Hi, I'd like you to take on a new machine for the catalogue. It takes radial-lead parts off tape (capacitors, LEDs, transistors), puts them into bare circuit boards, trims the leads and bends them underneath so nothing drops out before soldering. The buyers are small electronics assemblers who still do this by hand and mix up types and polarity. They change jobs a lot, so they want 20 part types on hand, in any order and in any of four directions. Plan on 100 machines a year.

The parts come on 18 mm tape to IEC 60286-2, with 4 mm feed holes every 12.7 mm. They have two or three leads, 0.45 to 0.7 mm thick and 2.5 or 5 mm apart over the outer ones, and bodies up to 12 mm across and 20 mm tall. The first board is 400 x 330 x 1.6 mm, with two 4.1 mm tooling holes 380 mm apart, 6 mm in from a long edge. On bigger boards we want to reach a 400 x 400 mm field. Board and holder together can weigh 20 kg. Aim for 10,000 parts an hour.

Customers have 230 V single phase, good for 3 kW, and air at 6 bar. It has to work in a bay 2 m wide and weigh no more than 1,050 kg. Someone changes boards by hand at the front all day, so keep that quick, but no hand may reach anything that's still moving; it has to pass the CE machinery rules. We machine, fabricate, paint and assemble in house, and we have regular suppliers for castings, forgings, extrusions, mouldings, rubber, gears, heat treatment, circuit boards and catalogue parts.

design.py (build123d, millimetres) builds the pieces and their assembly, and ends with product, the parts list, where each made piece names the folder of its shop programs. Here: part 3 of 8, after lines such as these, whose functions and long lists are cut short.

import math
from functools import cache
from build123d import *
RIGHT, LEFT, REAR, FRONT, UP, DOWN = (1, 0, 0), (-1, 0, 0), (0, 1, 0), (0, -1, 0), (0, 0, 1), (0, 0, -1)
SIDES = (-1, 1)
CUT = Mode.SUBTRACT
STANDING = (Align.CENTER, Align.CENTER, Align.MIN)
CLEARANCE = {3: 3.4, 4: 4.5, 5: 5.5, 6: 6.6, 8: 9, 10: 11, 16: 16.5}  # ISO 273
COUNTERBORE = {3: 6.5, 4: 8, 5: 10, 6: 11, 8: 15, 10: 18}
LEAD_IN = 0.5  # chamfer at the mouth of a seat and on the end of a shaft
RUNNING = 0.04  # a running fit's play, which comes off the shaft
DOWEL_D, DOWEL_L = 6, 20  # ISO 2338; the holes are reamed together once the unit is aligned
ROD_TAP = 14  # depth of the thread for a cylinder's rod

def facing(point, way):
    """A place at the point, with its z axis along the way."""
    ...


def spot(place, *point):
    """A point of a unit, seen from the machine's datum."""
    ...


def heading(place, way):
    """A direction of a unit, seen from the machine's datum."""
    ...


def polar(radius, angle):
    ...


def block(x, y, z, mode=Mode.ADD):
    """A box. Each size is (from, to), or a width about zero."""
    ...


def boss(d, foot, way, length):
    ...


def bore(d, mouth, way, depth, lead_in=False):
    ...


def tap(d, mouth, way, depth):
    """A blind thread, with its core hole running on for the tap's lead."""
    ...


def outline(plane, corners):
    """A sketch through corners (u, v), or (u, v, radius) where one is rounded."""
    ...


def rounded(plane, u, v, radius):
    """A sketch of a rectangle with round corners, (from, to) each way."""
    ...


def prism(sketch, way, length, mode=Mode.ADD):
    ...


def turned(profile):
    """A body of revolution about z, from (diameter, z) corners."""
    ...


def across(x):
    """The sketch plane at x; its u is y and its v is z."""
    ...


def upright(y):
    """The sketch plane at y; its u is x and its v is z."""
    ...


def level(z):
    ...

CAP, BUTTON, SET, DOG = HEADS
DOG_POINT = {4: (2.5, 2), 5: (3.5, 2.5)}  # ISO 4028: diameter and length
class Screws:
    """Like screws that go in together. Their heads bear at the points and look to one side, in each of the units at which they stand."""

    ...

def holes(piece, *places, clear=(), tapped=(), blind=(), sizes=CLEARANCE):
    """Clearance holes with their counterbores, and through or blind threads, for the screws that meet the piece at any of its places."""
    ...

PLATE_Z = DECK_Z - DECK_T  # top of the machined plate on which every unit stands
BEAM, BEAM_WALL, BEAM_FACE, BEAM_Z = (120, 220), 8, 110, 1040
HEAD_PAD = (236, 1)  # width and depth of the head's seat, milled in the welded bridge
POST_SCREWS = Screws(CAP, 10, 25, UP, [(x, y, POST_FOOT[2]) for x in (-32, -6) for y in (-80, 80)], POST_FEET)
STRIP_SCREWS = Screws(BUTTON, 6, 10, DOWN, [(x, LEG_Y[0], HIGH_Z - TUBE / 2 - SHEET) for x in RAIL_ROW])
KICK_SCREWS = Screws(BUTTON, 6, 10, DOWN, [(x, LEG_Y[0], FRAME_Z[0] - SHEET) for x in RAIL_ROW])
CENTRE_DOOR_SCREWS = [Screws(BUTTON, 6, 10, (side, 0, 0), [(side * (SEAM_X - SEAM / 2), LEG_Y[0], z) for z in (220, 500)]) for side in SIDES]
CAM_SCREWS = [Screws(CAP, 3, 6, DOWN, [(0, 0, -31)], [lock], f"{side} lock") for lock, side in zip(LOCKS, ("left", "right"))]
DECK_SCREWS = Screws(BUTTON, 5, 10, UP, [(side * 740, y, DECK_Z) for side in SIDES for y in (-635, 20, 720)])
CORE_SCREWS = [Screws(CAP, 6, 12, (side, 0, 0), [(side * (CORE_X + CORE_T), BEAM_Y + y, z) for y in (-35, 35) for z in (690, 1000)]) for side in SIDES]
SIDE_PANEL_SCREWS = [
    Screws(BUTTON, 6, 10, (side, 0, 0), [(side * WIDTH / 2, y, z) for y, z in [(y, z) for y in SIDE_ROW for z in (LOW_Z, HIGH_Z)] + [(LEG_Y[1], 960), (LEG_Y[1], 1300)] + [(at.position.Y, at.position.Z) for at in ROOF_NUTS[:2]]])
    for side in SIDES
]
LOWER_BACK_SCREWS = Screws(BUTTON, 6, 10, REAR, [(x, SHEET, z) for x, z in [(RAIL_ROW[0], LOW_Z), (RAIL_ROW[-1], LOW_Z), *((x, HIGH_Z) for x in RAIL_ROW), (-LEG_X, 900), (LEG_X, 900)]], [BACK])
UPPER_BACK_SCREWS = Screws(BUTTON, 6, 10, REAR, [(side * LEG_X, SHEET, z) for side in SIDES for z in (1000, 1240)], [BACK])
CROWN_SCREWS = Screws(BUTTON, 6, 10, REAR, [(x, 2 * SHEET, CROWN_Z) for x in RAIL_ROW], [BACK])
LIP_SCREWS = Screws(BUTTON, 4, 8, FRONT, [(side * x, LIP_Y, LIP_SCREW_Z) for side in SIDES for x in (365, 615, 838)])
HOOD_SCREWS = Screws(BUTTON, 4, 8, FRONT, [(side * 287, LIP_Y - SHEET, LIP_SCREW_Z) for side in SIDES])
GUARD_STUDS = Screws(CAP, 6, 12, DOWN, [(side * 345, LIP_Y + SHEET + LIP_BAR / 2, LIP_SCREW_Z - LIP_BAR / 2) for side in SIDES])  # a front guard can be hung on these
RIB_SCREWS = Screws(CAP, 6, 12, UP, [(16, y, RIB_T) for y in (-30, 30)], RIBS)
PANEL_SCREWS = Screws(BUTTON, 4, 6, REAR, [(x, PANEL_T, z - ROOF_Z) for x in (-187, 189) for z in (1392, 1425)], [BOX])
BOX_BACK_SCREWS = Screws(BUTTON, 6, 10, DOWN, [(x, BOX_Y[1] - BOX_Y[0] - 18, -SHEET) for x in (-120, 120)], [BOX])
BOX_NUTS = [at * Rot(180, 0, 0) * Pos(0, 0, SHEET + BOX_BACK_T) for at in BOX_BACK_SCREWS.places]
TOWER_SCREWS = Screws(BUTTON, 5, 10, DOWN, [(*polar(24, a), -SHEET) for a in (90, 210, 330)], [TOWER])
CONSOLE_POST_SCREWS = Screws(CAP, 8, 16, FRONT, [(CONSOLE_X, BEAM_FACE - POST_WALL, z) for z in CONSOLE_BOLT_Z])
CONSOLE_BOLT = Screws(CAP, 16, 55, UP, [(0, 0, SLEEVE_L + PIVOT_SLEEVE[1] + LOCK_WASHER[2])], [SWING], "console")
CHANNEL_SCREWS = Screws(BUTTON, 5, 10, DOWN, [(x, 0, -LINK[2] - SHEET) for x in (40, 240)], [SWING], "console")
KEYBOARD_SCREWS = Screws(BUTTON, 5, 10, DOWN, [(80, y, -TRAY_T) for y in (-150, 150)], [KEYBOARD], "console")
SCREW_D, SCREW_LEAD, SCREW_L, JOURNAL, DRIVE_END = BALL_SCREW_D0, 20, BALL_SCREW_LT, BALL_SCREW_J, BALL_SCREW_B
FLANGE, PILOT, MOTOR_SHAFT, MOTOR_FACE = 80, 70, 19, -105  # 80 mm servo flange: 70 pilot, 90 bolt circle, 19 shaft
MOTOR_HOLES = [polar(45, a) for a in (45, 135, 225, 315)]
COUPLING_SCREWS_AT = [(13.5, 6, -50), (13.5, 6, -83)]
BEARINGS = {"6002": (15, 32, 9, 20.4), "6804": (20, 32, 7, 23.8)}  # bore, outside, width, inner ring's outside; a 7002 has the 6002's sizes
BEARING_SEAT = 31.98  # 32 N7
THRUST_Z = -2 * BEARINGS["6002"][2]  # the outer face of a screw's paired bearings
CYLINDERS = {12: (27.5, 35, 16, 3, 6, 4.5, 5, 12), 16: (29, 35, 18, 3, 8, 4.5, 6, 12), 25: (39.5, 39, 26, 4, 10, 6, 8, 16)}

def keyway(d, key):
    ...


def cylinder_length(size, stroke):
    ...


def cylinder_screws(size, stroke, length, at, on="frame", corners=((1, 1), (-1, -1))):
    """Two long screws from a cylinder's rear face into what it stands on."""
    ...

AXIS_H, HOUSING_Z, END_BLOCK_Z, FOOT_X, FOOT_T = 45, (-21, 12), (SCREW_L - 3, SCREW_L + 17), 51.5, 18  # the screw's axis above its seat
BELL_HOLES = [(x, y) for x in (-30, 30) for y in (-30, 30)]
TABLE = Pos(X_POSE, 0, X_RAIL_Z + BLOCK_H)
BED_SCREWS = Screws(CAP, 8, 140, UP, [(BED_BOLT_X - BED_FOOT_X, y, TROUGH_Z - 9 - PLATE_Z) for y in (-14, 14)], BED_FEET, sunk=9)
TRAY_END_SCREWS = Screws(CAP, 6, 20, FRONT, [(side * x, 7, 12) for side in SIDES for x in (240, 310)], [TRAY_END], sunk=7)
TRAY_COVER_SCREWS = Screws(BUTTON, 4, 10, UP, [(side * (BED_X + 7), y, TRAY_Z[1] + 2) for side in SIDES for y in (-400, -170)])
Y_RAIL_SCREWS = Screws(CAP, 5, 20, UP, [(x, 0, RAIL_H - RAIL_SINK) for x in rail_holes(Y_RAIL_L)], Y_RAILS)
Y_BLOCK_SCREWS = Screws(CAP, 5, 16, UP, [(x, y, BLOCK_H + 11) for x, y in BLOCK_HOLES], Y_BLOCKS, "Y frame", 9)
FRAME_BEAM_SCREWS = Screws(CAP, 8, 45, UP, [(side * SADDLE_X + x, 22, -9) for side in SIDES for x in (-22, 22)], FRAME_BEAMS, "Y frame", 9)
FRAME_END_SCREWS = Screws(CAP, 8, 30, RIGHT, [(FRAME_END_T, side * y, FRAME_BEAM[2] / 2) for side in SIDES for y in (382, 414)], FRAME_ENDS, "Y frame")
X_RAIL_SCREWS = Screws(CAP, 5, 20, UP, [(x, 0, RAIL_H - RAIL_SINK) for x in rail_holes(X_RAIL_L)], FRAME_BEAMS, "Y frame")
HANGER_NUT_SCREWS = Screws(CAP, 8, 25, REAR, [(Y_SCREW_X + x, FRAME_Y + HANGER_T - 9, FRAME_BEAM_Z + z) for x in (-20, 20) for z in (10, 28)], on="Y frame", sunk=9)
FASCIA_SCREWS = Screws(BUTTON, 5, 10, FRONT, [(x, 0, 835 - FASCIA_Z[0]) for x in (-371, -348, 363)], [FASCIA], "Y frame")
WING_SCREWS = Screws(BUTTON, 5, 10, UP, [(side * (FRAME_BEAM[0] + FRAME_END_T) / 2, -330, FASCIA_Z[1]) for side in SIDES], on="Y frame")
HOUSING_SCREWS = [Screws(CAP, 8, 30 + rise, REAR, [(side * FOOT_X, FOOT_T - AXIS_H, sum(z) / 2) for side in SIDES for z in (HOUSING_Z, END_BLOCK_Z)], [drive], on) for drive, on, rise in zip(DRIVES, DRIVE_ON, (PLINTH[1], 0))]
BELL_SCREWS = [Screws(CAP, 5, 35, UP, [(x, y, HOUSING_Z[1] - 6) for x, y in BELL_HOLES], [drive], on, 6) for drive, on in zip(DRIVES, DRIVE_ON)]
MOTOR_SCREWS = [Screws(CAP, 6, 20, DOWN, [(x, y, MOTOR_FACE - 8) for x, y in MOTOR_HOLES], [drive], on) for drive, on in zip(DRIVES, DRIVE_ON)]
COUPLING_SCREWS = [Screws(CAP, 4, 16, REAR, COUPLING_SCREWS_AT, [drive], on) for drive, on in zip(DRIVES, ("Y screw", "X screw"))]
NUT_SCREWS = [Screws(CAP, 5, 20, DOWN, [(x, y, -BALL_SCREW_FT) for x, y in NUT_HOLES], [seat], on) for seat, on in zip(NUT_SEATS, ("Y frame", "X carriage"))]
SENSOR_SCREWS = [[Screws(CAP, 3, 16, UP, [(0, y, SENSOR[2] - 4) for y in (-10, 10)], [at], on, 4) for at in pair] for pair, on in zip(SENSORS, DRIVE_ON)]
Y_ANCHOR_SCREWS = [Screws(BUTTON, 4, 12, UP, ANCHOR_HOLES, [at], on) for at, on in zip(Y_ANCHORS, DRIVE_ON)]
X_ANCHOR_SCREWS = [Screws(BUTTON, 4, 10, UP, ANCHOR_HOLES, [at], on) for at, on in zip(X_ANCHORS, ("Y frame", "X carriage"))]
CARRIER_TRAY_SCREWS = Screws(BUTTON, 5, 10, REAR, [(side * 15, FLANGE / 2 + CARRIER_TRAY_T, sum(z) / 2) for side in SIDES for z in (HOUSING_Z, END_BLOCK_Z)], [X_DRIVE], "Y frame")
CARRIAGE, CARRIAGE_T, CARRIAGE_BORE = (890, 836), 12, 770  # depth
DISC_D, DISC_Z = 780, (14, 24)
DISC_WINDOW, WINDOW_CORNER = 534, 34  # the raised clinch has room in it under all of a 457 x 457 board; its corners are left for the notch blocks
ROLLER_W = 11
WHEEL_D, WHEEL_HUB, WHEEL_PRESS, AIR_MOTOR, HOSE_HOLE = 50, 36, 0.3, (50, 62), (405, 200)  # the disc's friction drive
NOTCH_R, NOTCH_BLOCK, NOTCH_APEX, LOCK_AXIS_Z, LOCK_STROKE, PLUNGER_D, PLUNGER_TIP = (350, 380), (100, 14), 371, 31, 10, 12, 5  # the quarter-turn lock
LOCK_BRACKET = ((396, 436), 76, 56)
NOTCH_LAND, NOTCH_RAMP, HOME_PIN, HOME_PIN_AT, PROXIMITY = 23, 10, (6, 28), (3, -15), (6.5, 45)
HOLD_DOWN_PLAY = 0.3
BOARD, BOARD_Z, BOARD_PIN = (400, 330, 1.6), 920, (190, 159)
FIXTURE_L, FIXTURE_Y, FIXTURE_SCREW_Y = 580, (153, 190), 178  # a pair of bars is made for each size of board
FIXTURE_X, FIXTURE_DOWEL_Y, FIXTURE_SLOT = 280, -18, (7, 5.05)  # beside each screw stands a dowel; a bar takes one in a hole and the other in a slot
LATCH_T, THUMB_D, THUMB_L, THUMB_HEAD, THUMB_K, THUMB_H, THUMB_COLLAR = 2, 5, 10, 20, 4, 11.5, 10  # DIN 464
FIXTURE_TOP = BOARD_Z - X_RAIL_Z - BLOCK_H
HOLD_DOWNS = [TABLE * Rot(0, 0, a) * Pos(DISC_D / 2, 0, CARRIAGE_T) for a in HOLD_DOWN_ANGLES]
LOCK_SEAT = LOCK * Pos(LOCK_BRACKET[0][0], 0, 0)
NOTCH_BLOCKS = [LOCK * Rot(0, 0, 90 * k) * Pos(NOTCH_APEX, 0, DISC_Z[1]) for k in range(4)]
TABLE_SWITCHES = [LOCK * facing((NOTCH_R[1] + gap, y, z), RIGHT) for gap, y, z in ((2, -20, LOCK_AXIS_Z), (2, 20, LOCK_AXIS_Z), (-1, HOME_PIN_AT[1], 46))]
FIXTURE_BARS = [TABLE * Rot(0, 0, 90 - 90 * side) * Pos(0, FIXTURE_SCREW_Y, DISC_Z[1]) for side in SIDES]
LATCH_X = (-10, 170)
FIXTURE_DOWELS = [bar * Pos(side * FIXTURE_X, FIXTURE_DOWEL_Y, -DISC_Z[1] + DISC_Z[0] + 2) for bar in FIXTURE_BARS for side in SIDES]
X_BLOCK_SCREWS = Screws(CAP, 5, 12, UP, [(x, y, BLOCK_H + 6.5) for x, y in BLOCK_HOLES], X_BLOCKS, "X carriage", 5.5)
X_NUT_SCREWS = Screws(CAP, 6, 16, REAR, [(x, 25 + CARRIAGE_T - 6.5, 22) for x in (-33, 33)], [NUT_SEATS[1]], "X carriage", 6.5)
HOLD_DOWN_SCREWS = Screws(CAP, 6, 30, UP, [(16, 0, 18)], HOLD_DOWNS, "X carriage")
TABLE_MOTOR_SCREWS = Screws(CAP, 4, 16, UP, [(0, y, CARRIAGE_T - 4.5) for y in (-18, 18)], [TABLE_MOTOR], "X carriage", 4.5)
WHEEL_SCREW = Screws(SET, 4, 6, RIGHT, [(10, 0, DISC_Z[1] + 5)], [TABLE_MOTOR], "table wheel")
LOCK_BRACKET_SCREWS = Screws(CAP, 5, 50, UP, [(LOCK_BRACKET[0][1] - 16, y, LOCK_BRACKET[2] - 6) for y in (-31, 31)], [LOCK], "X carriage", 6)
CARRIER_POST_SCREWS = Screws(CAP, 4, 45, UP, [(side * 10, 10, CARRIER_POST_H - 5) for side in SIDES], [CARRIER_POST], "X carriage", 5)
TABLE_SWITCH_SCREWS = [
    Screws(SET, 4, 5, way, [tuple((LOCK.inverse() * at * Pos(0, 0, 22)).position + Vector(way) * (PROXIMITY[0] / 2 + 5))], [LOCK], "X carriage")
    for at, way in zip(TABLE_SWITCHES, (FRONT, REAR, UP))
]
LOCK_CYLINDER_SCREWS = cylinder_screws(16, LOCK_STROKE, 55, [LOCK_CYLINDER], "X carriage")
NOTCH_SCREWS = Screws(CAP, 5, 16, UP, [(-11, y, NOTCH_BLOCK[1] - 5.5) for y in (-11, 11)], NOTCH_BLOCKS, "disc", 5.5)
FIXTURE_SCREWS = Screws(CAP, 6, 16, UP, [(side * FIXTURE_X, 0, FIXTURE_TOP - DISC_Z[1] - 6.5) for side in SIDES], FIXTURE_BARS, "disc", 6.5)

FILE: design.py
def make_follower_roller(size):
    with BuildPart() as roller:
        turned([(size[1] + 2.05, 0.65), (size[0], 0.65), (size[0], ROLLER_W + 0.65), (size[1] + 2.05, ROLLER_W + 0.65)])
    return roller.part


def make_disc():
    half, short = DISC_WINDOW / 2, DISC_WINDOW / 2 - WINDOW_CORNER
    right = [(short, -half), (half, -short), (half, short), (short, half)]
    with BuildPart() as disc:
        boss(DISC_D, (0, 0, DISC_Z[0]), UP, DISC_Z[1] - DISC_Z[0])
        prism(outline(level(0), [(side * x, side * y, 12) for side in SIDES for x, y in right]), UP, DISC_Z[1], CUT)
        for at in FIXTURE_DOWELS:
            bore(5, (TABLE.inverse() * at * Pos(0, 0, -5)).position, UP, DISC_Z[1])
        holes(disc, TABLE, tapped=[NOTCH_SCREWS, FIXTURE_SCREWS])
    return disc.part


def make_hold_down():
    with BuildPart() as clamp:
        block((-7, 30), 24, (0, 18))
        block((-7, 2), 24, (0, DISC_Z[1] - CARRIAGE_T + HOLD_DOWN_PLAY), CUT)
        holes(clamp, HOLD_DOWNS[0], clear=[HOLD_DOWN_SCREWS])
    return clamp.part


def make_air_motor():
    with BuildPart() as motor:
        turned([(8.1, 0), (AIR_MOTOR[0], 0), (AIR_MOTOR[0], -26), (44, -26), (44, -AIR_MOTOR[1], 3), (0, -AIR_MOTOR[1]), (0, -20), (8.1, -20)])
        for y in (-18, 18):
            bore(4, (0, y, 0), DOWN, 12)
    return motor.part


def make_drive_hub():
    with BuildPart() as wheel:
        turned([(8, DISC_Z[0]), (WHEEL_HUB, DISC_Z[0]), (WHEEL_HUB, DISC_Z[1]), (20, DISC_Z[1]), (20, DISC_Z[1] + 10), (8, DISC_Z[1] + 10)])
        bore(4, (0, 0, DISC_Z[1] + 5), RIGHT, 12)
        keyway(8, 2)
    return wheel.part


def make_notch_block():
    """A plunger that is out too early rides up a ramp, and along the land into the notch."""
    back, front, half = NOTCH_R[0] - NOTCH_APEX, NOTCH_R[1] - NOTCH_APEX, NOTCH_BLOCK[0] / 2
    side = [(front, front), (front, NOTCH_LAND), (front - NOTCH_RAMP, half), (back, half)]
    with BuildPart() as notch:
        prism(outline(level(0), [(x, -y) for x, y in side[::-1]] + [(0, 0, 3.5)] + side), UP, NOTCH_BLOCK[1])
        bore(HOME_PIN[0], (*HOME_PIN_AT, 0), UP, NOTCH_BLOCK[1])
        holes(notch, NOTCH_BLOCKS[0], clear=[NOTCH_SCREWS])
    return notch.part


def make_proximity_switch():
    """It looks toward -z."""
    with BuildPart() as switch:
        Cylinder(PROXIMITY[0] / 2, PROXIMITY[1], align=STANDING)
    return switch.part


def make_lock_bracket():
    (inner, outer), width, top = LOCK_BRACKET
    with BuildPart() as bracket:
        block((0, outer - inner), width, (CARRIAGE_T, top))
        bore(PLUNGER_D, (outer - inner, 0, LOCK_AXIS_Z), LEFT, outer - inner, lead_in=True)
        for at, screw in zip(TABLE_SWITCHES, TABLE_SWITCH_SCREWS):
            own, seat = (LOCK_SEAT.inverse() * at).position, screw.seen_from(LOCK_SEAT)[0]
            bore(PROXIMITY[0] + 0.1, own, RIGHT, outer - inner - own.X)
            bore(4, spot(seat, 0, 0, -5 - PROXIMITY[0] / 2), heading(seat, UP), 20)
        holes(bracket, LOCK_SEAT, clear=[LOCK_BRACKET_SCREWS], blind=[LOCK_CYLINDER_SCREWS])
    return bracket.part


def make_lock_plunger():
    """About the cylinder's front face, as its rod is; the cone seats in a notch block."""
    start, apex, d = CYLINDERS[16][5], LOCK_BRACKET[0][1] - LOCK_STROKE - NOTCH_APEX - 0.02, PLUNGER_D - RUNNING
    with BuildPart() as plunger:
        turned([(0, start), (d - 2 * LEAD_IN, start), (d, start + LEAD_IN), (d, apex - d / 2), (PLUNGER_TIP, apex - PLUNGER_TIP / 2), (0, apex - PLUNGER_TIP / 2)])
        tap(CYLINDERS[16][6], (0, 0, start), UP, ROD_TAP)
    return plunger.part


def make_fixture_bar():
    top = FIXTURE_TOP - DISC_Z[1]
    with BuildPart() as bar:
        block(FIXTURE_L, tuple(y - FIXTURE_SCREW_Y for y in FIXTURE_Y), (0, top))
        block(FIXTURE_L, (FIXTURE_Y[0] - FIXTURE_SCREW_Y, BOARD[1] / 2 + 0.3 - FIXTURE_SCREW_Y), (top - BOARD[2], top), CUT)  # the board's ledge
        bore(5, (-FIXTURE_X, FIXTURE_DOWEL_Y, 0), UP, top)
        with BuildSketch():
            with Locations((FIXTURE_X, FIXTURE_DOWEL_Y)):
                SlotOverall(*FIXTURE_SLOT)
        extrude(amount=top, mode=CUT)
        for side in SIDES:
            bore(4, (side * BOARD_PIN[0], BOARD_PIN[1] - FIXTURE_SCREW_Y, 0), UP, top)
        for x in LATCH_X:
            bore(THUMB_D, (x, 0, 0), UP, top)
        holes(bar, *FIXTURE_BARS, clear=[FIXTURE_SCREWS])
    return bar.part


def make_board_latch():
    with BuildPart() as latch:
        prism(rounded(level(0), (-8, 8), (-20, 9), 5), UP, LATCH_T)
        Hole(CLEARANCE[THUMB_D] / 2)
    return latch.part


def make_thumb_screw():
    with BuildPart() as screw:
        turned([(0, -THUMB_L), (THUMB_D - 1, -THUMB_L), (THUMB_D, 0.5 - THUMB_L), (THUMB_D, 0), (THUMB_COLLAR, 0), (THUMB_COLLAR, THUMB_H - THUMB_K), (THUMB_HEAD, THUMB_H - THUMB_K), (THUMB_HEAD, THUMB_H), (0, THUMB_H)])
        with Locations((0, 0, THUMB_H - THUMB_K / 2)), PolarLocations(THUMB_HEAD / 2, 57):
            Box(0.6, 0.6, THUMB_K, rotation=(0, 0, 45), mode=CUT)
    return screw.part


def make_workpiece():
    with BuildPart() as board:
        block(*BOARD[:2], (-BOARD[2], 0))
        for side in SIDES:
            bore(4.1, (side * BOARD_PIN[0], -BOARD_PIN[1], 0), DOWN, BOARD[2])
    return board.part


# ======================================================================== the turning slide that head and clinch share
# Its origin is the slide's face toward the board, on the insertion axis. The clinch is the same unit upside down.
HEAD_Z, CLINCH_Z, HEAD_STROKE, CLINCH_STROKE, PUSHER_STROKE, TURN = 1145, 697, 50, 25, 30, 90
SLIDE_X, SLIDE_Y, SLIDE_H = 62, (-62, 43), 37
GUIDE_X, GUIDE_Y, GUIDE_D, SHOE, SHOE_H = 12, -52, 10, ((3, 24), (-62, -34)), 50
SPINDLE_D, SPINDLE_BORE, SPINDLE_END, SPINDLE_SEAT, SPINDLE_TOP, SPINDLE_HEAD, SPINDLE_BUSH = 20, 10.5, -113, -22, 53, 32, (26, 20)  # inside the slide
TURN_X, TURN_SEAT, ACTUATOR, BELT_SLOT = -45, 10, (42, 50), 3  # the rotary actuator, which slides in slots to tension its belt
HEAD_OVERTRAVEL = (2, 0.5)  # to the stops above and below
PULLEY_TEETH, BELT_PITCH, BELT_Z = 40, 3, (-18.8, -9.8)  # HTD 3M, 9 wide
PULLEY_PD = PULLEY_TEETH * BELT_PITCH / math.pi
SIDE_HOLES = [(35, 9), (35, 28)]  # y and z of the screws for the rack or the lift lug
STOP_L = 60

HEAD, CLINCH = Pos(0, 0, HEAD_Z), Pos(0, 0, CLINCH_Z) * Rot(0, 180, 0)
UNITS, UNIT_NAMES = [HEAD, CLINCH], ["head", "clinch"]
SHOES = [[unit * Pos(side * GUIDE_X, GUIDE_Y, SLIDE_H / 2) * Rot(0, 90 - 90 * side, 0) for side in SIDES] for unit in UNITS]
ACTUATORS = [unit * Pos(TURN_X, 0, TURN_SEAT) * Rot(180, 0, 0) for unit in UNITS]
SPINDLE_BEARINGS = [unit * Pos(0, 0, z) for unit in UNITS for z in (0, SLIDE_H - BEARINGS["6804"][2])]

SHOE_SCREWS = [[Screws(CAP, 4, 30, RIGHT, [(32, 12, z) for z in (-9.5, 9.5)], [shoe], f"{name} slide", 18) for shoe in pair] for pair, name in zip(SHOES, UNIT_NAMES)]
ACTUATOR_SCREWS = [Screws(CAP, 4, 12, DOWN, [(TURN_X, y, 4.5) for y in (-15, 15)], [unit], f"{name} slide", 4.5) for unit, name in zip(UNITS, UNIT_NAMES)]
PULLEY_SCREWS = [Screws(DOG, 4, 8, REAR, [(0, SPINDLE_D / 2 + 6, -4.5)], [unit], f"{name} spindle") for unit, name in zip(UNITS, UNIT_NAMES)]
TOOL_DOG_Z = SPINDLE_END + 6  # dog points in reamed holes clock the pulley and the tooling on the spindle, and keep the tooling on
PINION_PULLEY_SCREWS = [Screws(SET, 4, 10, REAR, [(TURN_X, 14, -4.5)], [unit], f"{name} actuator") for unit, name in zip(UNITS, UNIT_NAMES)]


def make_slide():
    seat = BEARINGS["6804"][2]
    with BuildPart() as slide:
        block(2 * SLIDE_X, SLIDE_Y, (0, SLIDE_H))
        block(2 * SHOE[0][1], SHOE[1], (0, SLIDE_H), CUT)
        with BuildSketch(level(TURN_SEAT)):
            with Locations((TURN_X + BELT_SLOT / 2 - 20, 0)):
                SlotCenterToCenter(40, ACTUATOR[0] + 2)
        extrude(amount=SLIDE_H, mode=CUT)
        bore(12 + BELT_SLOT, (TURN_X, 0, 0), UP, TURN_SEAT)
        for width, depth in ((COUNTERBORE[4], ACTUATOR_SCREWS[0].sunk), (CLEARANCE[4], TURN_SEAT)):
            with BuildSketch():
                with Locations(*[(TURN_X, at.position.Y) for at in ACTUATOR_SCREWS[0].seen_from(HEAD)]):
                    SlotCenterToCenter(BELT_SLOT, width)
            extrude(amount=depth, mode=CUT)
        Hole(28 / 2)
        bore(BEARING_SEAT, (0, 0, 0), UP, seat, lead_in=True)
        bore(BEARING_SEAT, (0, 0, SLIDE_H), DOWN, seat, lead_in=True)
        holes(slide, HEAD, clear=SHOE_SCREWS[0], blind=[RACK_SCREWS])
    return slide.part


def make_guide_shoe():
    with BuildPart() as shoe:
        block(tuple(x - GUIDE_X for x in SHOE[0]), tuple(y - GUIDE_Y for y in SHOE[1]), SHOE_H)
        bore(GUIDE_D, (0, 0, SHOE_H / 2), DOWN, SHOE_H, lead_in=True)
        holes(shoe, SHOES[0][1], blind=[SHOE_SCREWS[0][1]])
    return shoe.part


def guide_rod(length):
    d = GUIDE_D - RUNNING
    with BuildPart() as rod:
        turned([(0, 0), (d - 2 * LEAD_IN, 0), (d, LEAD_IN), (d, length - LEAD_IN), (d - 2 * LEAD_IN, length), (0, length)])
    return rod.part


def make_spindle():
    running, shoulder = SPINDLE_D - RUNNING, BEARINGS["6804"][3] - 0.3
    with BuildPart() as spindle:
        turned([(SPINDLE_BORE, SPINDLE_END), (running - 2 * LEAD_IN, SPINDLE_END), (running, SPINDLE_END + LEAD_IN), (running, SPINDLE_SEAT - 1), (SPINDLE_D, SPINDLE_SEAT), (SPINDLE_D, SLIDE_H), (shoulder, SLIDE_H), (shoulder, SLIDE_H + 2), (SPINDLE_HEAD, SLIDE_H + 2), (SPINDLE_HEAD, SPINDLE_TOP), (SPINDLE_BORE, SPINDLE_TOP)])
        for d, side, z in ((4, 1, PULLEY_SCREWS[0].seen_from(HEAD)[0].position.Z), (5, -1, TOOL_DOG_Z)):
            bore(DOG_POINT[d][0], (0, side * SPINDLE_D / 2, z), (0, -side, 0), SPINDLE_D / 2)
        holes(spindle, HEAD, blind=[PUSHER_CYLINDER_SCREWS])
    return spindle.part


@cache
def make_pulley(d, screw_from):
    """HTD 3M, with a set screw in its hub. The spindle's has no outer flange, so that the belt slips on."""
    top, low = BELT_Z[1] + 0.6, BELT_Z[0] - 0.6
    with BuildPart() as pulley:
        turned([(d, 0), (23.5, 0), (23.5, -1), (2 * screw_from, -1), (2 * screw_from, top + 1.2), (42, top + 1.2), (42, top), (PULLEY_PD - 0.76, top), (PULLEY_PD - 0.76, low), (42, low), (42, low - 1.2), (d, low - 1.2)])
        with BuildSketch(level(low)):
            with PolarLocations(PULLEY_PD / 2 - 0.7, PULLEY_TEETH):
                Circle(0.95)
        extrude(amount=top - low, mode=CUT)
        bore(4, (0, 0, -4.5), REAR, screw_from + 1)
        if d < SPINDLE_D:
            keyway(d, 2)
        else:
            block(50, 50, (low - 2, low), CUT)
    return pulley.part


def make_turn_belt():
    with BuildPart() as belt:
        with BuildSketch(level(BELT_Z[0])):
            with Locations((TURN_X / 2, 0)):
                SlotCenterToCenter(-TURN_X, PULLEY_PD + 1.7)
                SlotCenterToCenter(-TURN_X, PULLEY_PD - 0.74, mode=CUT)
        extrude(amount=BELT_Z[1] - BELT_Z[0])
    return belt.part


def make_rotary_actuator():
    with BuildPart() as case:
        turned([(8.1, 0), (ACTUATOR[0], 0), (ACTUATOR[0], -34), (36, -34), (36, -ACTUATOR[1], 2), (0, -ACTUATOR[1]), (0, -20), (8.1, -20)])
        for y in (-15, 15):
            bore(4, (0, y, 0), DOWN, 10)
    return case.part


# ======================================================================== insertion head
HEAD_X, HEAD_SIDE_T, HEAD_FRONT = 132, 20, -62
INNER_X = HEAD_X - HEAD_SIDE_T
HEAD_LOW, HEAD_STEP, HEAD_CROWN, HEAD_HIGH = -193, -135, 62, 110  # the side plates' levels
TOP_BAR, TIE_BAR, GUIDE_PLATE = ((HEAD_FRONT, -23), (HEAD_CROWN, 74)), ((HEAD_FRONT, -44), (-124, -112)), (44, (-99, -79))
BACK_PLATE = ((BEAM_FACE - 20, BEAM_FACE + HEAD_PAD[1]), (BEAM_Z - HEAD_Z, HEAD_HIGH))  # against the cross beam
FOOT_BLOCK = ((92, HEAD_X), 12, (HEAD_LOW, -124))
MODULE, PINION_TEETH, PINION_AT, BACKLASH, RACK_X, RACK_TEETH = 1.5, 20, (66, -15), 0.1, (SLIDE_X, SLIDE_X + 15), 17  # rack on the slide's right side and pinion behind the rack
PITCH_R = MODULE * PINION_TEETH / 2
RACK_LINE, RACK_BACK = PINION_AT[0] - PITCH_R, 26.5
RACK_START = PINION_AT[1] - 4 * math.pi * MODULE
HOLDER, HOLDER_Z, JAW_SLOT, JAW_T, JAW_PIN, JAW_BORE = (38, 28), (-138, -101), (12, 7), 6.94, 3, 3.04  # the tooling's sizes
JAW_PIVOT, JAW_HUB, JAW_TAIL, JAW_SPRING_Z, JAW_TIP, JAW_OPEN = (10, -132), 4, 14.5, -121, -173.1, 10.5
JAW_GAP, JAW_GRIP, JAW_BLADE, JAW_GROOVE = 0.04, 2.4, (7, 8.5), 0.2  # the blades pass a body of 13; shut, the pair is 17 x 7 up to 27 above its tips
LEAD_Y, GROOVE_ANGLE = (-2.5, -1.25, 0, 1.25, 2.5), 120  # two or three leads of 0.45 to 0.7, of 2.5 or 5 span, stand in a row along y, each in a V-groove of its own
OPENER, OPENER_Z, OPENER_PITCH, OPENER_STROKE = (24, 14, 21), -124, 18, 1.5  # a short-stroke cylinder of 10 bore opens each jaw
PUSHER_D, TIP, TIP_SPIGOT = 8, (7.5, -142, 7), 5
SENSOR_X, SENSOR_Y = -185, -35
VALVE_X, VALVE_Z, SOCKET_X, SOCKET_Z = (-312, -247), 1205, 471, (1229, 1294)

HEAD_DRIVE = HEAD * Plane((HEAD_X + HOUSING_Z[0], *PINION_AT), x_dir=FRONT, z_dir=LEFT).location
SHAFT_END = 2 * HEAD_X + HOUSING_Z[0]
HEAD_BEARINGS = [HEAD_DRIVE * Pos(0, 0, z) for z in (THRUST_Z, SHAFT_END - BEARINGS["6002"][2])]
HEAD_RODS = [HEAD * Pos(side * GUIDE_X, GUIDE_Y, TIE_BAR[1][0]) for side in SIDES]
FOOT_BLOCKS = [HEAD * Pos(side * (HEAD_X - HEAD_SIDE_T / 2), HEAD_FRONT, sum(FOOT_BLOCK[2]) / 2) * Rot(0, 90 - 90 * side, 0) for side in SIDES]
PUSHER_CYLINDER = HEAD * Plane((0, 0, SPINDLE_TOP), x_dir=LEFT, z_dir=DOWN).location
JAWS = [HEAD * Rot(0, 0, 90 - 90 * side) * Pos(JAW_PIVOT[0], 0, JAW_PIVOT[1]) for side in SIDES]
OPENERS = [HEAD * Rot(0, 0, 90 - 90 * side) * Plane((HOLDER[0] / 2, 0, OPENER_Z), x_dir=FRONT, z_dir=LEFT).location for side in SIDES]
HEAD_DOWELS = [HEAD * facing((side * 94, BACK_PLATE[0][1] + 7 - DOWEL_L, 18), REAR) for side in SIDES]
HEAD_SWITCH = HEAD * Pos(-45, -36, SLIDE_H + 3)  # the slide's home
JAW_SPRING, JAW_SPRING_FREE, JAW_SPRING_X = (5, 0.7, 10.5), 13.8, 5.5  # outside, wire, fitted length; it presses with 11 N, and the jaw's tip with 3 N
JAW_SPRINGS = [HEAD * facing((side * JAW_SPRING_X, 0, JAW_SPRING_Z), (side, 0, 0)) for side in SIDES]
SENSOR_BRACKET = HEAD * Pos(-HEAD_X, SENSOR_Y, HEAD_LOW)
HOLE_SENSOR = HEAD * Pos(SENSOR_X, SENSOR_Y, HEAD_LOW - 4)
FLOW_CONTROLS = [HEAD * Pos(side * (HEAD_X - HEAD_SIDE_T / 2), 30, HEAD_HIGH) for side in SIDES]
BEAM_VALVES = [Pos(x, BEAM_FACE, VALVE_Z) for x in VALVE_X]
SOCKET = Pos(SOCKET_X, BEAM_FACE, SOCKET_Z[0])

HEAD_MOUNT_SCREWS = Screws(CAP, 8, 20, FRONT, [(side * 94, BACK_PLATE[0][0] + 9, z) for side in SIDES for z in (-55, 92)], [HEAD], sunk=9)
HEAD_SIDE_SCREWS = [
    Screws(CAP, 5, 25, (side, 0, 0), [(side * (HEAD_X - 6), y, z) for y, z in [(BEAM_FACE - 10, -85), (BEAM_FACE - 10, 70), (-13, sum(GUIDE_PLATE[1]) / 2), (13, sum(GUIDE_PLATE[1]) / 2), (GUIDE_Y, sum(TIE_BAR[1]) / 2)]], [HEAD], sunk=6)
    for side in SIDES
]
TOP_BAR_SCREWS = Screws(CAP, 5, 16, UP, [(side * (HEAD_X - HEAD_SIDE_T / 2), y, TOP_BAR[1][1] - 6) for side in SIDES for y in (-53, -33)], [HEAD], sunk=6)
HEAD_ROD_SCREWS = Screws(SET, 4, 5, FRONT, [(side * GUIDE_X, GUIDE_Y - GUIDE_D / 2 - 5, sum(TOP_BAR[1]) / 2) for side in SIDES], [HEAD])
HEAD_STOPS = Screws(SET, 8, STOP_L, UP, [(0, -30, SLIDE_H + HEAD_OVERTRAVEL[0] + STOP_L)], [HEAD])
HEAD_LOW_STOP = Screws(SET, 8, STOP_L, DOWN, [(45, 0, -HEAD_STROKE - HEAD_OVERTRAVEL[1] - STOP_L)], [HEAD])
FOOT_BLOCK_SCREWS = Screws(CAP, 5, 16, FRONT, [(0, 6 - FOOT_BLOCK[1], z) for z in (-17, 17)], FOOT_BLOCKS, sunk=6)
HEAD_BELL_SCREWS = Screws(CAP, 5, 25, UP, [(x, y, HOUSING_Z[0] + HEAD_SIDE_T - 6) for x, y in BELL_HOLES], [HEAD_DRIVE], sunk=6)
HEAD_MOTOR_SCREWS = Screws(CAP, 6, 20, DOWN, [(x, y, MOTOR_FACE - 8) for x, y in MOTOR_HOLES], [HEAD_DRIVE])
COUPLING_SCREWS.append(Screws(CAP, 4, 16, REAR, COUPLING_SCREWS_AT, [HEAD_DRIVE], "head pinion"))
RACK_SCREWS = Screws(CAP, 5, 25, RIGHT, [(RACK_X[1], y, z) for y, z in SIDE_HOLES], [HEAD], "head slide")
PUSHER_CYLINDER_SCREWS = cylinder_screws(12, PUSHER_STROKE, 70, [PUSHER_CYLINDER], "head spindle")
HOLDER_SCREW = Screws(DOG, 5, 8, FRONT, [(0, -SPINDLE_D / 2 - 5.5, TOOL_DOG_Z)], [HEAD], "head spindle")
OPENER_SCREWS = Screws(CAP, 3, 25, DOWN, [(side * OPENER_PITCH / 2, 0, 3 - OPENER[2]) for side in SIDES], OPENERS, "head spindle", 3)
HEAD_SWITCH_SCREW = Screws(SET, 4, 5, REAR, [(0, PROXIMITY[0] / 2 + 5, sum(TOP_BAR[1]) / 2 - SLIDE_H - 3)], [HEAD_SWITCH])
SENSOR_BRACKET_SCREWS = Screws(CAP, 5, 20, LEFT, [(-10, y, 22) for y in (-12, 12)], [SENSOR_BRACKET])
HOLE_SENSOR_SCREW = Screws(SET, 5, 8, FRONT, [(0, -20.5, 6)], [HOLE_SENSOR])
BEAM_VALVE_SCREWS = Screws(CAP, 4, 30, FRONT, [(0, -22, z) for z in (-22, 0)], BEAM_VALVES)
SOCKET_SCREWS = Screws(BUTTON, 4, 10, FRONT, [(x, -3, 10) for x in (-33, 33)], [SOCKET])


def head_side(side):
    with BuildPart() as plate:
        corners = [(HEAD_FRONT, HEAD_LOW), (28, HEAD_LOW), (28, HEAD_STEP, 7), (BEAM_FACE, HEAD_STEP), (BEAM_FACE, HEAD_HIGH), (12, HEAD_HIGH, 5), (-14, HEAD_CROWN, 7), (HEAD_FRONT, HEAD_CROWN)]
        prism(outline(across(side * INNER_X), corners), (side, 0, 0), HEAD_SIDE_T)
        bore(25, (side * HEAD_X, *PINION_AT), (-side, 0, 0), HEAD_SIDE_T)
        bore(BEARING_SEAT, (side * HEAD_X, *PINION_AT), (-side, 0, 0), BEARINGS["6002"][2] + (side > 0) * (THRUST_Z - HOUSING_Z[0]), lead_in=True)
        tap(5, (HEAD.inverse() * FLOW_CONTROLS[side > 0]).position, DOWN, 9)
        holes(plate, HEAD, clear=[*HEAD_SIDE_SCREWS, HEAD_BELL_SCREWS], blind=[TOP_BAR_SCREWS, FOOT_BLOCK_SCREWS, SENSOR_BRACKET_SCREWS])
    return plate.part


def make_left_head_plate():
    return head_side(-1)


def make_right_head_plate():
    return head_side(1)


def make_head_back_plate():
    with BuildPart() as plate:
        block(2 * INNER_X, *BACK_PLATE)
        for at in HEAD_DOWELS:
            bore(DOWEL_D, spot(HEAD.inverse() * at, 0, 0, -DOWEL_L), REAR, 2 * DOWEL_L)
        holes(plate, HEAD, clear=[HEAD_MOUNT_SCREWS], blind=HEAD_SIDE_SCREWS)
    return plate.part


def rod_holes(z):
    for side in SIDES:
        bore(GUIDE_D, (side * GUIDE_X, GUIDE_Y, z[1]), DOWN, z[1] - z[0], lead_in=True)


def make_head_top_bar():
    with BuildPart() as bar:
        block(2 * HEAD_X, *TOP_BAR)
        for at in HEAD_ROD_SCREWS.seen_from(HEAD):
            bore(4, at.position, REAR, 7)
        rod_holes(TOP_BAR[1])
        x, y, _ = (HEAD.inverse() * HEAD_SWITCH).position
        bore(PROXIMITY[0] + 0.1, (x, y, TOP_BAR[1][0]), UP, TOP_BAR[1][1] - TOP_BAR[1][0])
        bore(4, (x, y, sum(TOP_BAR[1]) / 2), REAR, TOP_BAR[0][1] - y)
        holes(bar, HEAD, clear=[TOP_BAR_SCREWS], tapped=[HEAD_STOPS])
    return bar.part


def make_head_tie_bar():
    with BuildPart() as bar:
        block(2 * INNER_X, *TIE_BAR)
        rod_holes(TIE_BAR[1])
        holes(bar, HEAD, blind=HEAD_SIDE_SCREWS)
    return bar.part


def make_head_guide_plate():
    with BuildPart() as plate:
        block(2 * INNER_X, *GUIDE_PLATE)
        bore(SPINDLE_BUSH[0], (0, 0, GUIDE_PLATE[1][1]), DOWN, SPINDLE_BUSH[1], lead_in=True)
        holes(plate, HEAD, tapped=[HEAD_LOW_STOP], blind=HEAD_SIDE_SCREWS)
    return plate.part


def make_head_rod():
    return guide_rod(TOP_BAR[1][1] - TIE_BAR[1][0])


def make_head_foot_block():
    x, thick, z = FOOT_BLOCK
    with BuildPart() as foot:
        block((x[0] - x[1] + HEAD_SIDE_T / 2, HEAD_SIDE_T / 2), (-thick, 0), z[1] - z[0])
        holes(foot, FOOT_BLOCKS[1], clear=[FOOT_BLOCK_SCREWS])
    return foot.part


def tooth_gap():
    """One gap of the pinion, about +x, with involute flanks of 20 degrees."""
    base, root, tip = PITCH_R * math.cos(math.radians(20)), PITCH_R - 1.25 * MODULE, PITCH_R + MODULE + 0.3
    involute = lambda r: math.sqrt(r * r - base * base) / base - math.acos(base / r)
    half = lambda r: math.degrees((math.pi * MODULE / 2 + BACKLASH) / (2 * PITCH_R) - involute(PITCH_R) + involute(r))
    radii = (base, PITCH_R, tip)
    with BuildSketch() as gap:
        with BuildLine():
            for side in SIDES:
                Line(polar(root, side * half(base) * 0.8), polar(base, side * half(base)))
                ThreePointArc(*[polar(r, side * half(r)) for r in radii])
            Line(polar(root, -half(base) * 0.8), polar(root, half(base) * 0.8))
            Line(polar(tip, -half(tip)), polar(tip, half(tip)))
        make_face()
    return gap.sketch


PINION_Z = tuple(HEAD_X + HOUSING_Z[0] - x - 1 for x in RACK_X[::-1])
PINION_SHAFT, PINION_END = 18, (-60, -40)


def make_pinion_shaft():
    width, tip = BEARINGS["6002"][2], 2 * (PITCH_R + MODULE)
    (end, step), right, left = PINION_END, THRUST_Z + width, SHAFT_END - width
    with BuildPart() as shaft:
        turned([(0, end), (DRIVE_END - 1, end), (DRIVE_END, end + LEAD_IN), (DRIVE_END, step), (JOURNAL - 1, step), (JOURNAL, step + LEAD_IN), (JOURNAL, right), (PINION_SHAFT, right), (PINION_SHAFT, PINION_Z[0]), (tip, PINION_Z[0]), (tip, PINION_Z[1]), (PINION_SHAFT, PINION_Z[1]), (PINION_SHAFT, left), (JOURNAL, left), (JOURNAL, SHAFT_END - LEAD_IN), (JOURNAL - 1, SHAFT_END), (0, SHAFT_END)])
        gap = tooth_gap()
        for k in range(PINION_TEETH):
            prism(Pos(0, 0, PINION_Z[0]) * Rot(0, 0, 360 * k / PINION_TEETH) * gap, UP, PINION_Z[1] - PINION_Z[0], CUT)
    return shaft.part


def make_rack():
    pitch, slope = math.pi * MODULE, math.tan(math.radians(20))
    teeth = []
    for k in range(RACK_TEETH):  # a tooth stands in the pinion's gap
        middle = RACK_START + (k + 0.5) * pitch
        teeth += [(RACK_LINE + rise, middle + side * (pitch / 4 + BACKLASH / 2 + rise * slope)) for side, rise in ((-1, MODULE), (-1, -1.25 * MODULE), (1, -1.25 * MODULE), (1, MODULE))]
    low, high = RACK_START - pitch / 2, RACK_START + (RACK_TEETH + 0.5) * pitch
    with BuildPart() as rack:
        prism(outline(across(RACK_X[0]), [(RACK_BACK, low), (RACK_LINE + MODULE, low), *teeth, (RACK_LINE + MODULE, high), (RACK_BACK, high)]), RIGHT, RACK_X[1] - RACK_X[0])
        holes(rack, HEAD, clear=[RACK_SCREWS])
    return rack.part


def make_pusher_rod():
    top, d = SPINDLE_TOP - CYLINDERS[12][5], PUSHER_D - RUNNING
    with BuildPart() as rod:
        turned([(0, TIP[1] + 2), (TIP_SPIGOT - 0.5, TIP[1] + 2), (TIP_SPIGOT, TIP[1] + 2.5), (TIP_SPIGOT, TIP[1] + TIP[2]), (d, TIP[1] + TIP[2]), (d, top), (0, top)])
        tap(CYLINDERS[12][6], (0, 0, top), DOWN, ROD_TAP)
    return rod.part


def make_pusher_tip():
    d, low, height = TIP
    with BuildPart() as tip:
        turned([(0, low), (d, low, 1), (d, low + height), (TIP_SPIGOT, low + height), (TIP_SPIGOT, low + 2), (0, low + 2)])
    return tip.part


def make_jaw_holder():
    with BuildPart() as holder:
        block(*HOLDER, HOLDER_Z)
        for side in SIDES:
            block((side * JAW_SLOT[0], side * HOLDER[0]), JAW_SLOT[1], HOLDER_Z, CUT)
            prism(outline(across(side * JAW_SPRING_X), [(y * JAW_SLOT[1] / 2, *rest) for y, *rest in ((-1, HOLDER_Z[0]), (1, HOLDER_Z[0]), (1, JAW_PIVOT[1] + 7, 2.2), (-1, JAW_PIVOT[1] + 7, 2.2))]), (side, 0, 0), HOLDER[0], CUT)
            bore(JAW_SPRING[0] + 0.5, (side * JAW_SPRING_X, 0, JAW_SPRING_Z), (side, 0, 0), JAW_SLOT[0])
            bore(JAW_PIN, (side * JAW_PIVOT[0], -HOLDER[1], JAW_PIVOT[1]), REAR, 2 * HOLDER[1])
        bore(HOLDER_SCREW.d, (0, -HOLDER[1], TOOL_DOG_Z), REAR, HOLDER[1])
        bore(SPINDLE_D, (0, 0, HOLDER_Z[1]), DOWN, HOLDER_Z[1] - SPINDLE_END, lead_in=True)
        bore(PUSHER_D, (0, 0, HOLDER_Z[0]), UP, SPINDLE_END - HOLDER_Z[0])
        holes(holder, HEAD, blind=[OPENER_SCREWS])
    return holder.part


def lead_grooves(face, way, depth, z):
    """The V-grooves in a gripping face at x = face, sunk toward way."""
    half = depth * math.tan(math.radians(GROOVE_ANGLE / 2))
    for y in LEAD_Y:
        prism(outline(level(z[0]), [(face, y - half), (face + way * depth, y), (face, y + half)]), UP, z[1] - z[0], CUT)


def make_jaw():
    """About its pivot. The spring shuts it until its tail lies on the opener's face, which centres the pair; the opener's rod swings its foot from under the part."""
    face, tip, half, swing = JAW_GAP / 2 - JAW_PIVOT[0], JAW_TIP - JAW_PIVOT[1], JAW_T / 2, math.radians(JAW_OPEN)
    inner, outer = (x - JAW_PIVOT[0] for x in JAW_BLADE)
    back, front = HOLDER[0] / 2 - JAW_PIVOT[0], (JAW_SLOT[0] - JAW_PIVOT[0] + JAW_TAIL * math.sin(swing)) / math.cos(swing)
    with BuildPart() as jaw:
        foot = [(inner, -6), (inner, tip + JAW_GRIP, 1), (face, tip + JAW_GRIP), (face, tip), (inner, tip), (outer, tip + 1.5), (outer, -14, 6)]
        tail = [(JAW_HUB, -2), (back - 2, 5), (back - 2, JAW_TAIL - 4), (back, JAW_TAIL - 2), (back, JAW_TAIL), (front, JAW_TAIL), (front, JAW_HUB, 2)]
        prism(outline(upright(-half), [*foot, *tail, (-JAW_HUB, JAW_HUB, 3), (-JAW_HUB, -2)]), REAR, JAW_T)
        boss(4, (back - 3, -half, OPENER_Z - JAW_PIVOT[1]), REAR, JAW_T)  # the rod pushes on this crown
        bore(JAW_BORE, (0, -half, 0), REAR, JAW_T)
        bore(JAW_SPRING[0] + 0.5, (JAW_SPRING_X + JAW_SPRING[2] - JAW_PIVOT[0], 0, JAW_SPRING_Z - JAW_PIVOT[1]), LEFT, 2)
        lead_grooves(face, 1, JAW_GROOVE, (tip, tip + JAW_GRIP))
    return jaw.part


def make_jaw_opener():
    """Its front face is z = 0, and the rod comes out at +z."""
    width, height, length = OPENER
    with BuildPart() as body:
        prism(rounded(level(0), (-width / 2, width / 2), (-height / 2, height / 2), 2), DOWN, length)
        bore(4.1, (0, 0, 0), DOWN, length - 4)
        boss(6, (0, height / 2, 6 - length), REAR, 4)
        holes(body, OPENERS[0], clear=[OPENER_SCREWS])
    return body.part


def coil(outside, wire, length):
    with BuildPart() as spring:
        Cylinder(outside / 2, length, align=STANDING)
        Hole(outside / 2 - wire)
    return spring.part


def make_jaw_spring():
    return coil(*JAW_SPRING)


def make_sensor_bracket():
    with BuildPart() as bracket:
        block((-103, 0), 42, (-4, 8))
        block((-10, 0), 42, (8, 32))
        own = (SENSOR_BRACKET.inverse() * HOLE_SENSOR).position
        bore(5, (own.X, -21, 2), REAR, 21)
        bore(25, own + Vector(0, 0, 12), DOWN, 12, lead_in=True)
        holes(bracket, SENSOR_BRACKET, clear=[SENSOR_BRACKET_SCREWS])
    return bracket.part


def make_hole_sensor():
    with BuildPart() as sensor:
        turned([(0, 0), (25, 0), (25, 14), (28, 14), (28, 80), (22, 82), (22, 90), (30, 92), (30, 108), (22, 110), (22, 118), (54, 118, 3), (54, 175, 6), (14, 175), (14, 192), (0, 192)])
    return sensor.part


def make_flow_control():
    with BuildPart() as valve:
        turned([(0, -6), (5, -6), (5, 0), (14, 0), (14, 30, 3), (0, 30)])
        boss(18, (-20, 0, 20), RIGHT, 40)
    return valve.part


def make_beam_valve():
    with BuildPart() as valve:
        block(24, (-22, 0), (-36, 12))
        block(28, (-26, 0), (12, 42))  # the coil
        boss(10, (0, -11, -36), DOWN, 12)
        holes(valve, BEAM_VALVES[0], clear=[BEAM_VALVE_SCREWS])
    return valve.part


def make_service_socket():
    height = SOCKET_Z[1] - SOCKET_Z[0]
    with BuildPart() as socket:
        prism(rounded(upright(0), (-39, 39), (0, height), 4), FRONT, 3)
        prism(rounded(upright(0), (-35, 35), (17, height - 6), 4), FRONT, 22)
        for side in SIDES:
            block((side * 4, side * 30), (-22, -12), (24, height - 13), CUT)
        holes(socket, SOCKET, clear=[SOCKET_SCREWS])
    return socket.part


# ======================================================================== cut and clinch
CLINCH_PLATE, CLINCH_FOOT = ((-125, 75), (-70, 78)), 22  # the base stands out by its foot at each end
CLINCH_BASE_T, CLINCH_TOP_T, COLUMN = 12, 20, (30, 10, 120)
CLINCH_TOP_Z = PLATE_Z + CLINCH_BASE_T + COLUMN[2]
COLUMN_AT, LIFT_AT, LIFT_LUG_T = [(-40, 63), (52, 63)], (-100, 35), 12
CUT_Z, ANVIL_TOP, CUT_STROKE, CUT_SEAT, YOKE_T, YOKE_TOP, YOKE_LOW = 891, 2.4, 4, 60, 40, -25, -97
CUTTER, CUTTER_ROOT, CUTTER_EDGE, SHEAR_GAP, CUTTER_LAG = 14, 30, 58.5, 0.08, 0.9  # along its axis, from the cylinder's face
CUTTER_BUSH, CUTTER_PLAY, CUTTER_BUSH_AT = (20, 24, 28), 0.02, 4  # the ground shank runs in a bronze bush, which takes the shear's side load
ANVIL_SEAT, LEAD_SENSOR = YOKE_TOP - 3, (8, 7, 4)  # the anvils stand in a fitted slot; a piezo sensor on each feels its leads being cut
DIE_EDGE, ANVIL_X, CUTTER_SPLIT = 0.6, 9, 0.6  # at either span the right cutter takes the rear and middle leads, the left one the front lead
SCRAP_TUBE = (25, 2, 400)

CLINCH_BASE = Pos(0, 0, PLATE_Z)
CLINCH_TOP = Pos(0, 0, CLINCH_TOP_Z)

CLINCH_RODS = [Pos(side * GUIDE_X, GUIDE_Y, PLATE_Z) for side in SIDES]
LIFT_CYLINDER = Plane((*LIFT_AT, CLINCH_TOP_Z - cylinder_length(25, CLINCH_STROKE)), x_dir=LEFT, z_dir=DOWN).location
LIFT_ROD = LIFT_CYLINDER * Pos(0, 0, CLINCH_STROKE)
LIFT_LUG = Pos(-SLIDE_X, LIFT_AT[1], CLINCH_Z - SLIDE_H)
YOKE = Pos(0, 0, CUT_Z)
ANVILS = [YOKE * Rot(0, 0, 90 - 90 * side) for side in SIDES]
CUT_CYLINDERS = [anvil * Rot(0, -45, 0) * Pos(0, 0, -CUT_SEAT) for anvil in ANVILS]
CLINCH_DOWELS = [Pos(x + side * CLINCH_FOOT / 2, -20, PLATE_Z - 8) for x, side in zip(CLINCH_PLATE[0], SIDES)]
LEAD_SENSORS = [anvil * facing((0, YOKE_T / 2, YOKE_TOP + 2), REAR) for anvil in ANVILS]

CLINCH_BASE_SCREWS = Screws(CAP, 8, 20, UP, [(x + side * CLINCH_FOOT / 2, y, CLINCH_BASE_T) for x, side in zip(CLINCH_PLATE[0], SIDES) for y in (-52, 64)], [CLINCH_BASE])
COLUMN_SCREWS = Screws(CAP, 8, 150, UP, [(x, y, CLINCH_TOP_T) for x, y in COLUMN_AT], [CLINCH_TOP])
CLINCH_ROD_SCREWS = Screws(SET, 4, 10, FRONT, [(side * GUIDE_X, GUIDE_Y - GUIDE_D / 2 - 10, CLINCH_TOP_T / 2) for side in SIDES], [CLINCH_TOP])
CLINCH_STOP = Screws(SET, 8, STOP_L, UP, [(-45, 0, CLINCH_Z + CLINCH_STROKE + STOP_L)])
LIFT_SCREWS = Screws(CAP, 4, 75, UP, [(u * 13, u * 13, 0) for u in SIDES], [LIFT_CYLINDER])
LIFT_LUG_SCREWS = Screws(CAP, 5, 16, RIGHT, [(SLIDE_X + LIFT_LUG_T - 6, y, z) for y, z in SIDE_HOLES], [CLINCH], "clinch slide", 6)
YOKE_SCREW = Screws(DOG, 5, 12, FRONT, [(0, -SPINDLE_D / 2 - 9.5, -TOOL_DOG_Z)], [Pos(0, 0, CLINCH_Z)], "clinch spindle")
CUT_SCREWS = [cylinder_screws(25, CUT_STROKE, 50, [at], "clinch spindle", ((-1, -1), (-1, 1))) for at in CUT_CYLINDERS]
ANVIL_SCREWS = Screws(CAP, 4, 20, UP, [(x, 15.5, YOKE_TOP + 9) for x in (-4.5, 4.5)], ANVILS, "clinch spindle")


def make_clinch_base():
    with BuildPart() as base:
        prism(rounded(level(0), [x + side * CLINCH_FOOT for x, side in zip(CLINCH_PLATE[0], SIDES)], CLINCH_PLATE[1], 8), UP, CLINCH_BASE_T)
        rod_holes((0, CLINCH_BASE_T))
        bore(SCRAP_TUBE[0] + 0.1, (0, 0, 0), UP, CLINCH_BASE_T)
        for at in CLINCH_DOWELS:
            bore(DOWEL_D, (at.position.X, at.position.Y, 0), UP, CLINCH_BASE_T)
        holes(base, CLINCH_BASE, clear=[CLINCH_BASE_SCREWS], tapped=[COLUMN_SCREWS])
    return base.part


def make_clinch_top():
    with BuildPart() as top:
        prism(rounded(level(0), *CLINCH_PLATE, 8), UP, CLINCH_TOP_T)
        for at in CLINCH_ROD_SCREWS.seen_from(CLINCH_TOP):
            bore(4, (at.position.X, GUIDE_Y, at.position.Z), FRONT, 20)
        rod_holes((0, CLINCH_TOP_T))
        bore(SPINDLE_BUSH[0], (0, 0, CLINCH_TOP_T), DOWN, CLINCH_TOP_T, lead_in=True)
        holes(top, CLINCH_TOP, clear=[COLUMN_SCREWS], tapped=[CLINCH_STOP, LIFT_SCREWS])
    return top.part


def make_column():
    d, wall, length = COLUMN
    with BuildPart() as column:
        Cylinder(d / 2, length, align=STANDING)
        Hole(d / 2 - wall)
    return column.part


def make_clinch_rod():
    return guide_rod(CLINCH_TOP_Z + CLINCH_TOP_T - PLATE_Z)


def make_lift_lug():
    reach = LIFT_AT[0] + SLIDE_X
    with BuildPart() as lug:
        block((-LIFT_LUG_T, 0), 24, (-10, SLIDE_H))
        block((reach - 12, 0), 24, (-10, 0))
        bore(8, (reach, 0, 0), DOWN, 10)
        holes(lug, LIFT_LUG, clear=[LIFT_LUG_SCREWS])
    return lug.part


def make_clinch_yoke():
    """Carries the two cutter cylinders at 45 degrees, and the two anvils between them."""
    neck, diagonal = 20, CUT_SEAT * math.sqrt(2)
    half = [(neck, YOKE_LOW), (neck, neck - diagonal, 7), (57, 57 - diagonal), (57, YOKE_TOP)]
    with BuildPart() as yoke:
        prism(outline(upright(-YOKE_T / 2), half + [(-x, *rest) for x, *rest in half[::-1]]), REAR, YOKE_T)
        for at in CUT_CYLINDERS:
            own = YOKE.inverse() * at
            bore(CUTTER_BUSH[1], own.position, heading(own, UP), 40)
        block(2 * ANVIL_X + 0.02, YOKE_T, (ANVIL_SEAT, YOKE_TOP), CUT)
        bore(YOKE_SCREW.d, (0, 0, CLINCH_Z - TOOL_DOG_Z - CUT_Z), FRONT, YOKE_T)
        bore(SPINDLE_D, (0, 0, YOKE_LOW), UP, CLINCH_Z - SPINDLE_END - CUT_Z - YOKE_LOW, lead_in=True)
        bore(SPINDLE_BORE, (0, 0, YOKE_LOW), UP, YOKE_TOP - YOKE_LOW)  # cut leads fall through here
        holes(yoke, YOKE, blind=[*CUT_SCREWS, ANVIL_SCREWS])
    return yoke.part


def anvil(side):
    """Its wall bears the board. Its die backs the leads that its cutter meets, and keeps the other cutter from turning."""
    inside = CUTTER / 2 + 0.1
    with BuildPart() as part:
        block(2 * ANVIL_X, (inside, YOKE_T / 2), (ANVIL_SEAT, YOKE_TOP + 9))
        block(2 * ANVIL_X, (inside, 11), (ANVIL_SEAT, ANVIL_TOP))
        block((-ANVIL_X, -DIE_EDGE), (0.05 - side * CUTTER_SPLIT, inside), (ANVIL_SEAT, DIE_EDGE))
        tap(3, (0, YOKE_T / 2, YOKE_TOP + 2), FRONT, LEAD_SENSOR[2] + 1)
        holes(part, ANVILS[side > 0], clear=[ANVIL_SCREWS])
    return part.part


def make_left_anvil():
    return anvil(-1)


def make_right_anvil():
    return anvil(1)


def cutter(side):
    """About its cylinder's front face. Its chisel shears the leads over the die's edge, and goes on to fold the stubs under the board.
    The right one's edge is stepped, so that it meets its two leads in turn."""
    half, start = CUTTER / 2, CYLINDERS[25][5]

    def chisel(edge):
        return [(SHEAR_GAP, CUTTER_ROOT), (half, CUTTER_ROOT), (half, edge - half + SHEAR_GAP), (SHEAR_GAP, edge)]

    with BuildPart() as part:
        turned([(0, start), (CUTTER_BUSH[0] - CUTTER_PLAY, start), (CUTTER_BUSH[0] - CUTTER_PLAY, CUTTER_ROOT), (0, CUTTER_ROOT)])
        prism(outline(upright(half), chisel(CUTTER_EDGE)), FRONT, half - 0.1 - CUTTER_SPLIT)
        if side > 0:
            prism(outline(upright(half), chisel(CUTTER_EDGE - CUTTER_LAG)), FRONT, half - 0.1 + CUTTER_SPLIT)
        tap(8, (0, 0, start), UP, 19)
    return part.part


def make_lead_sensor():
    d, height, stud = LEAD_SENSOR
    with BuildPart() as sensor:
        turned([(0, -stud), (3, -stud), (3, 0), (d, 0), (d, height), (0, height)])
    return sensor.part


def make_left_cutter():
    return cutter(-1)


def make_right_cutter():
    return cutter(1)
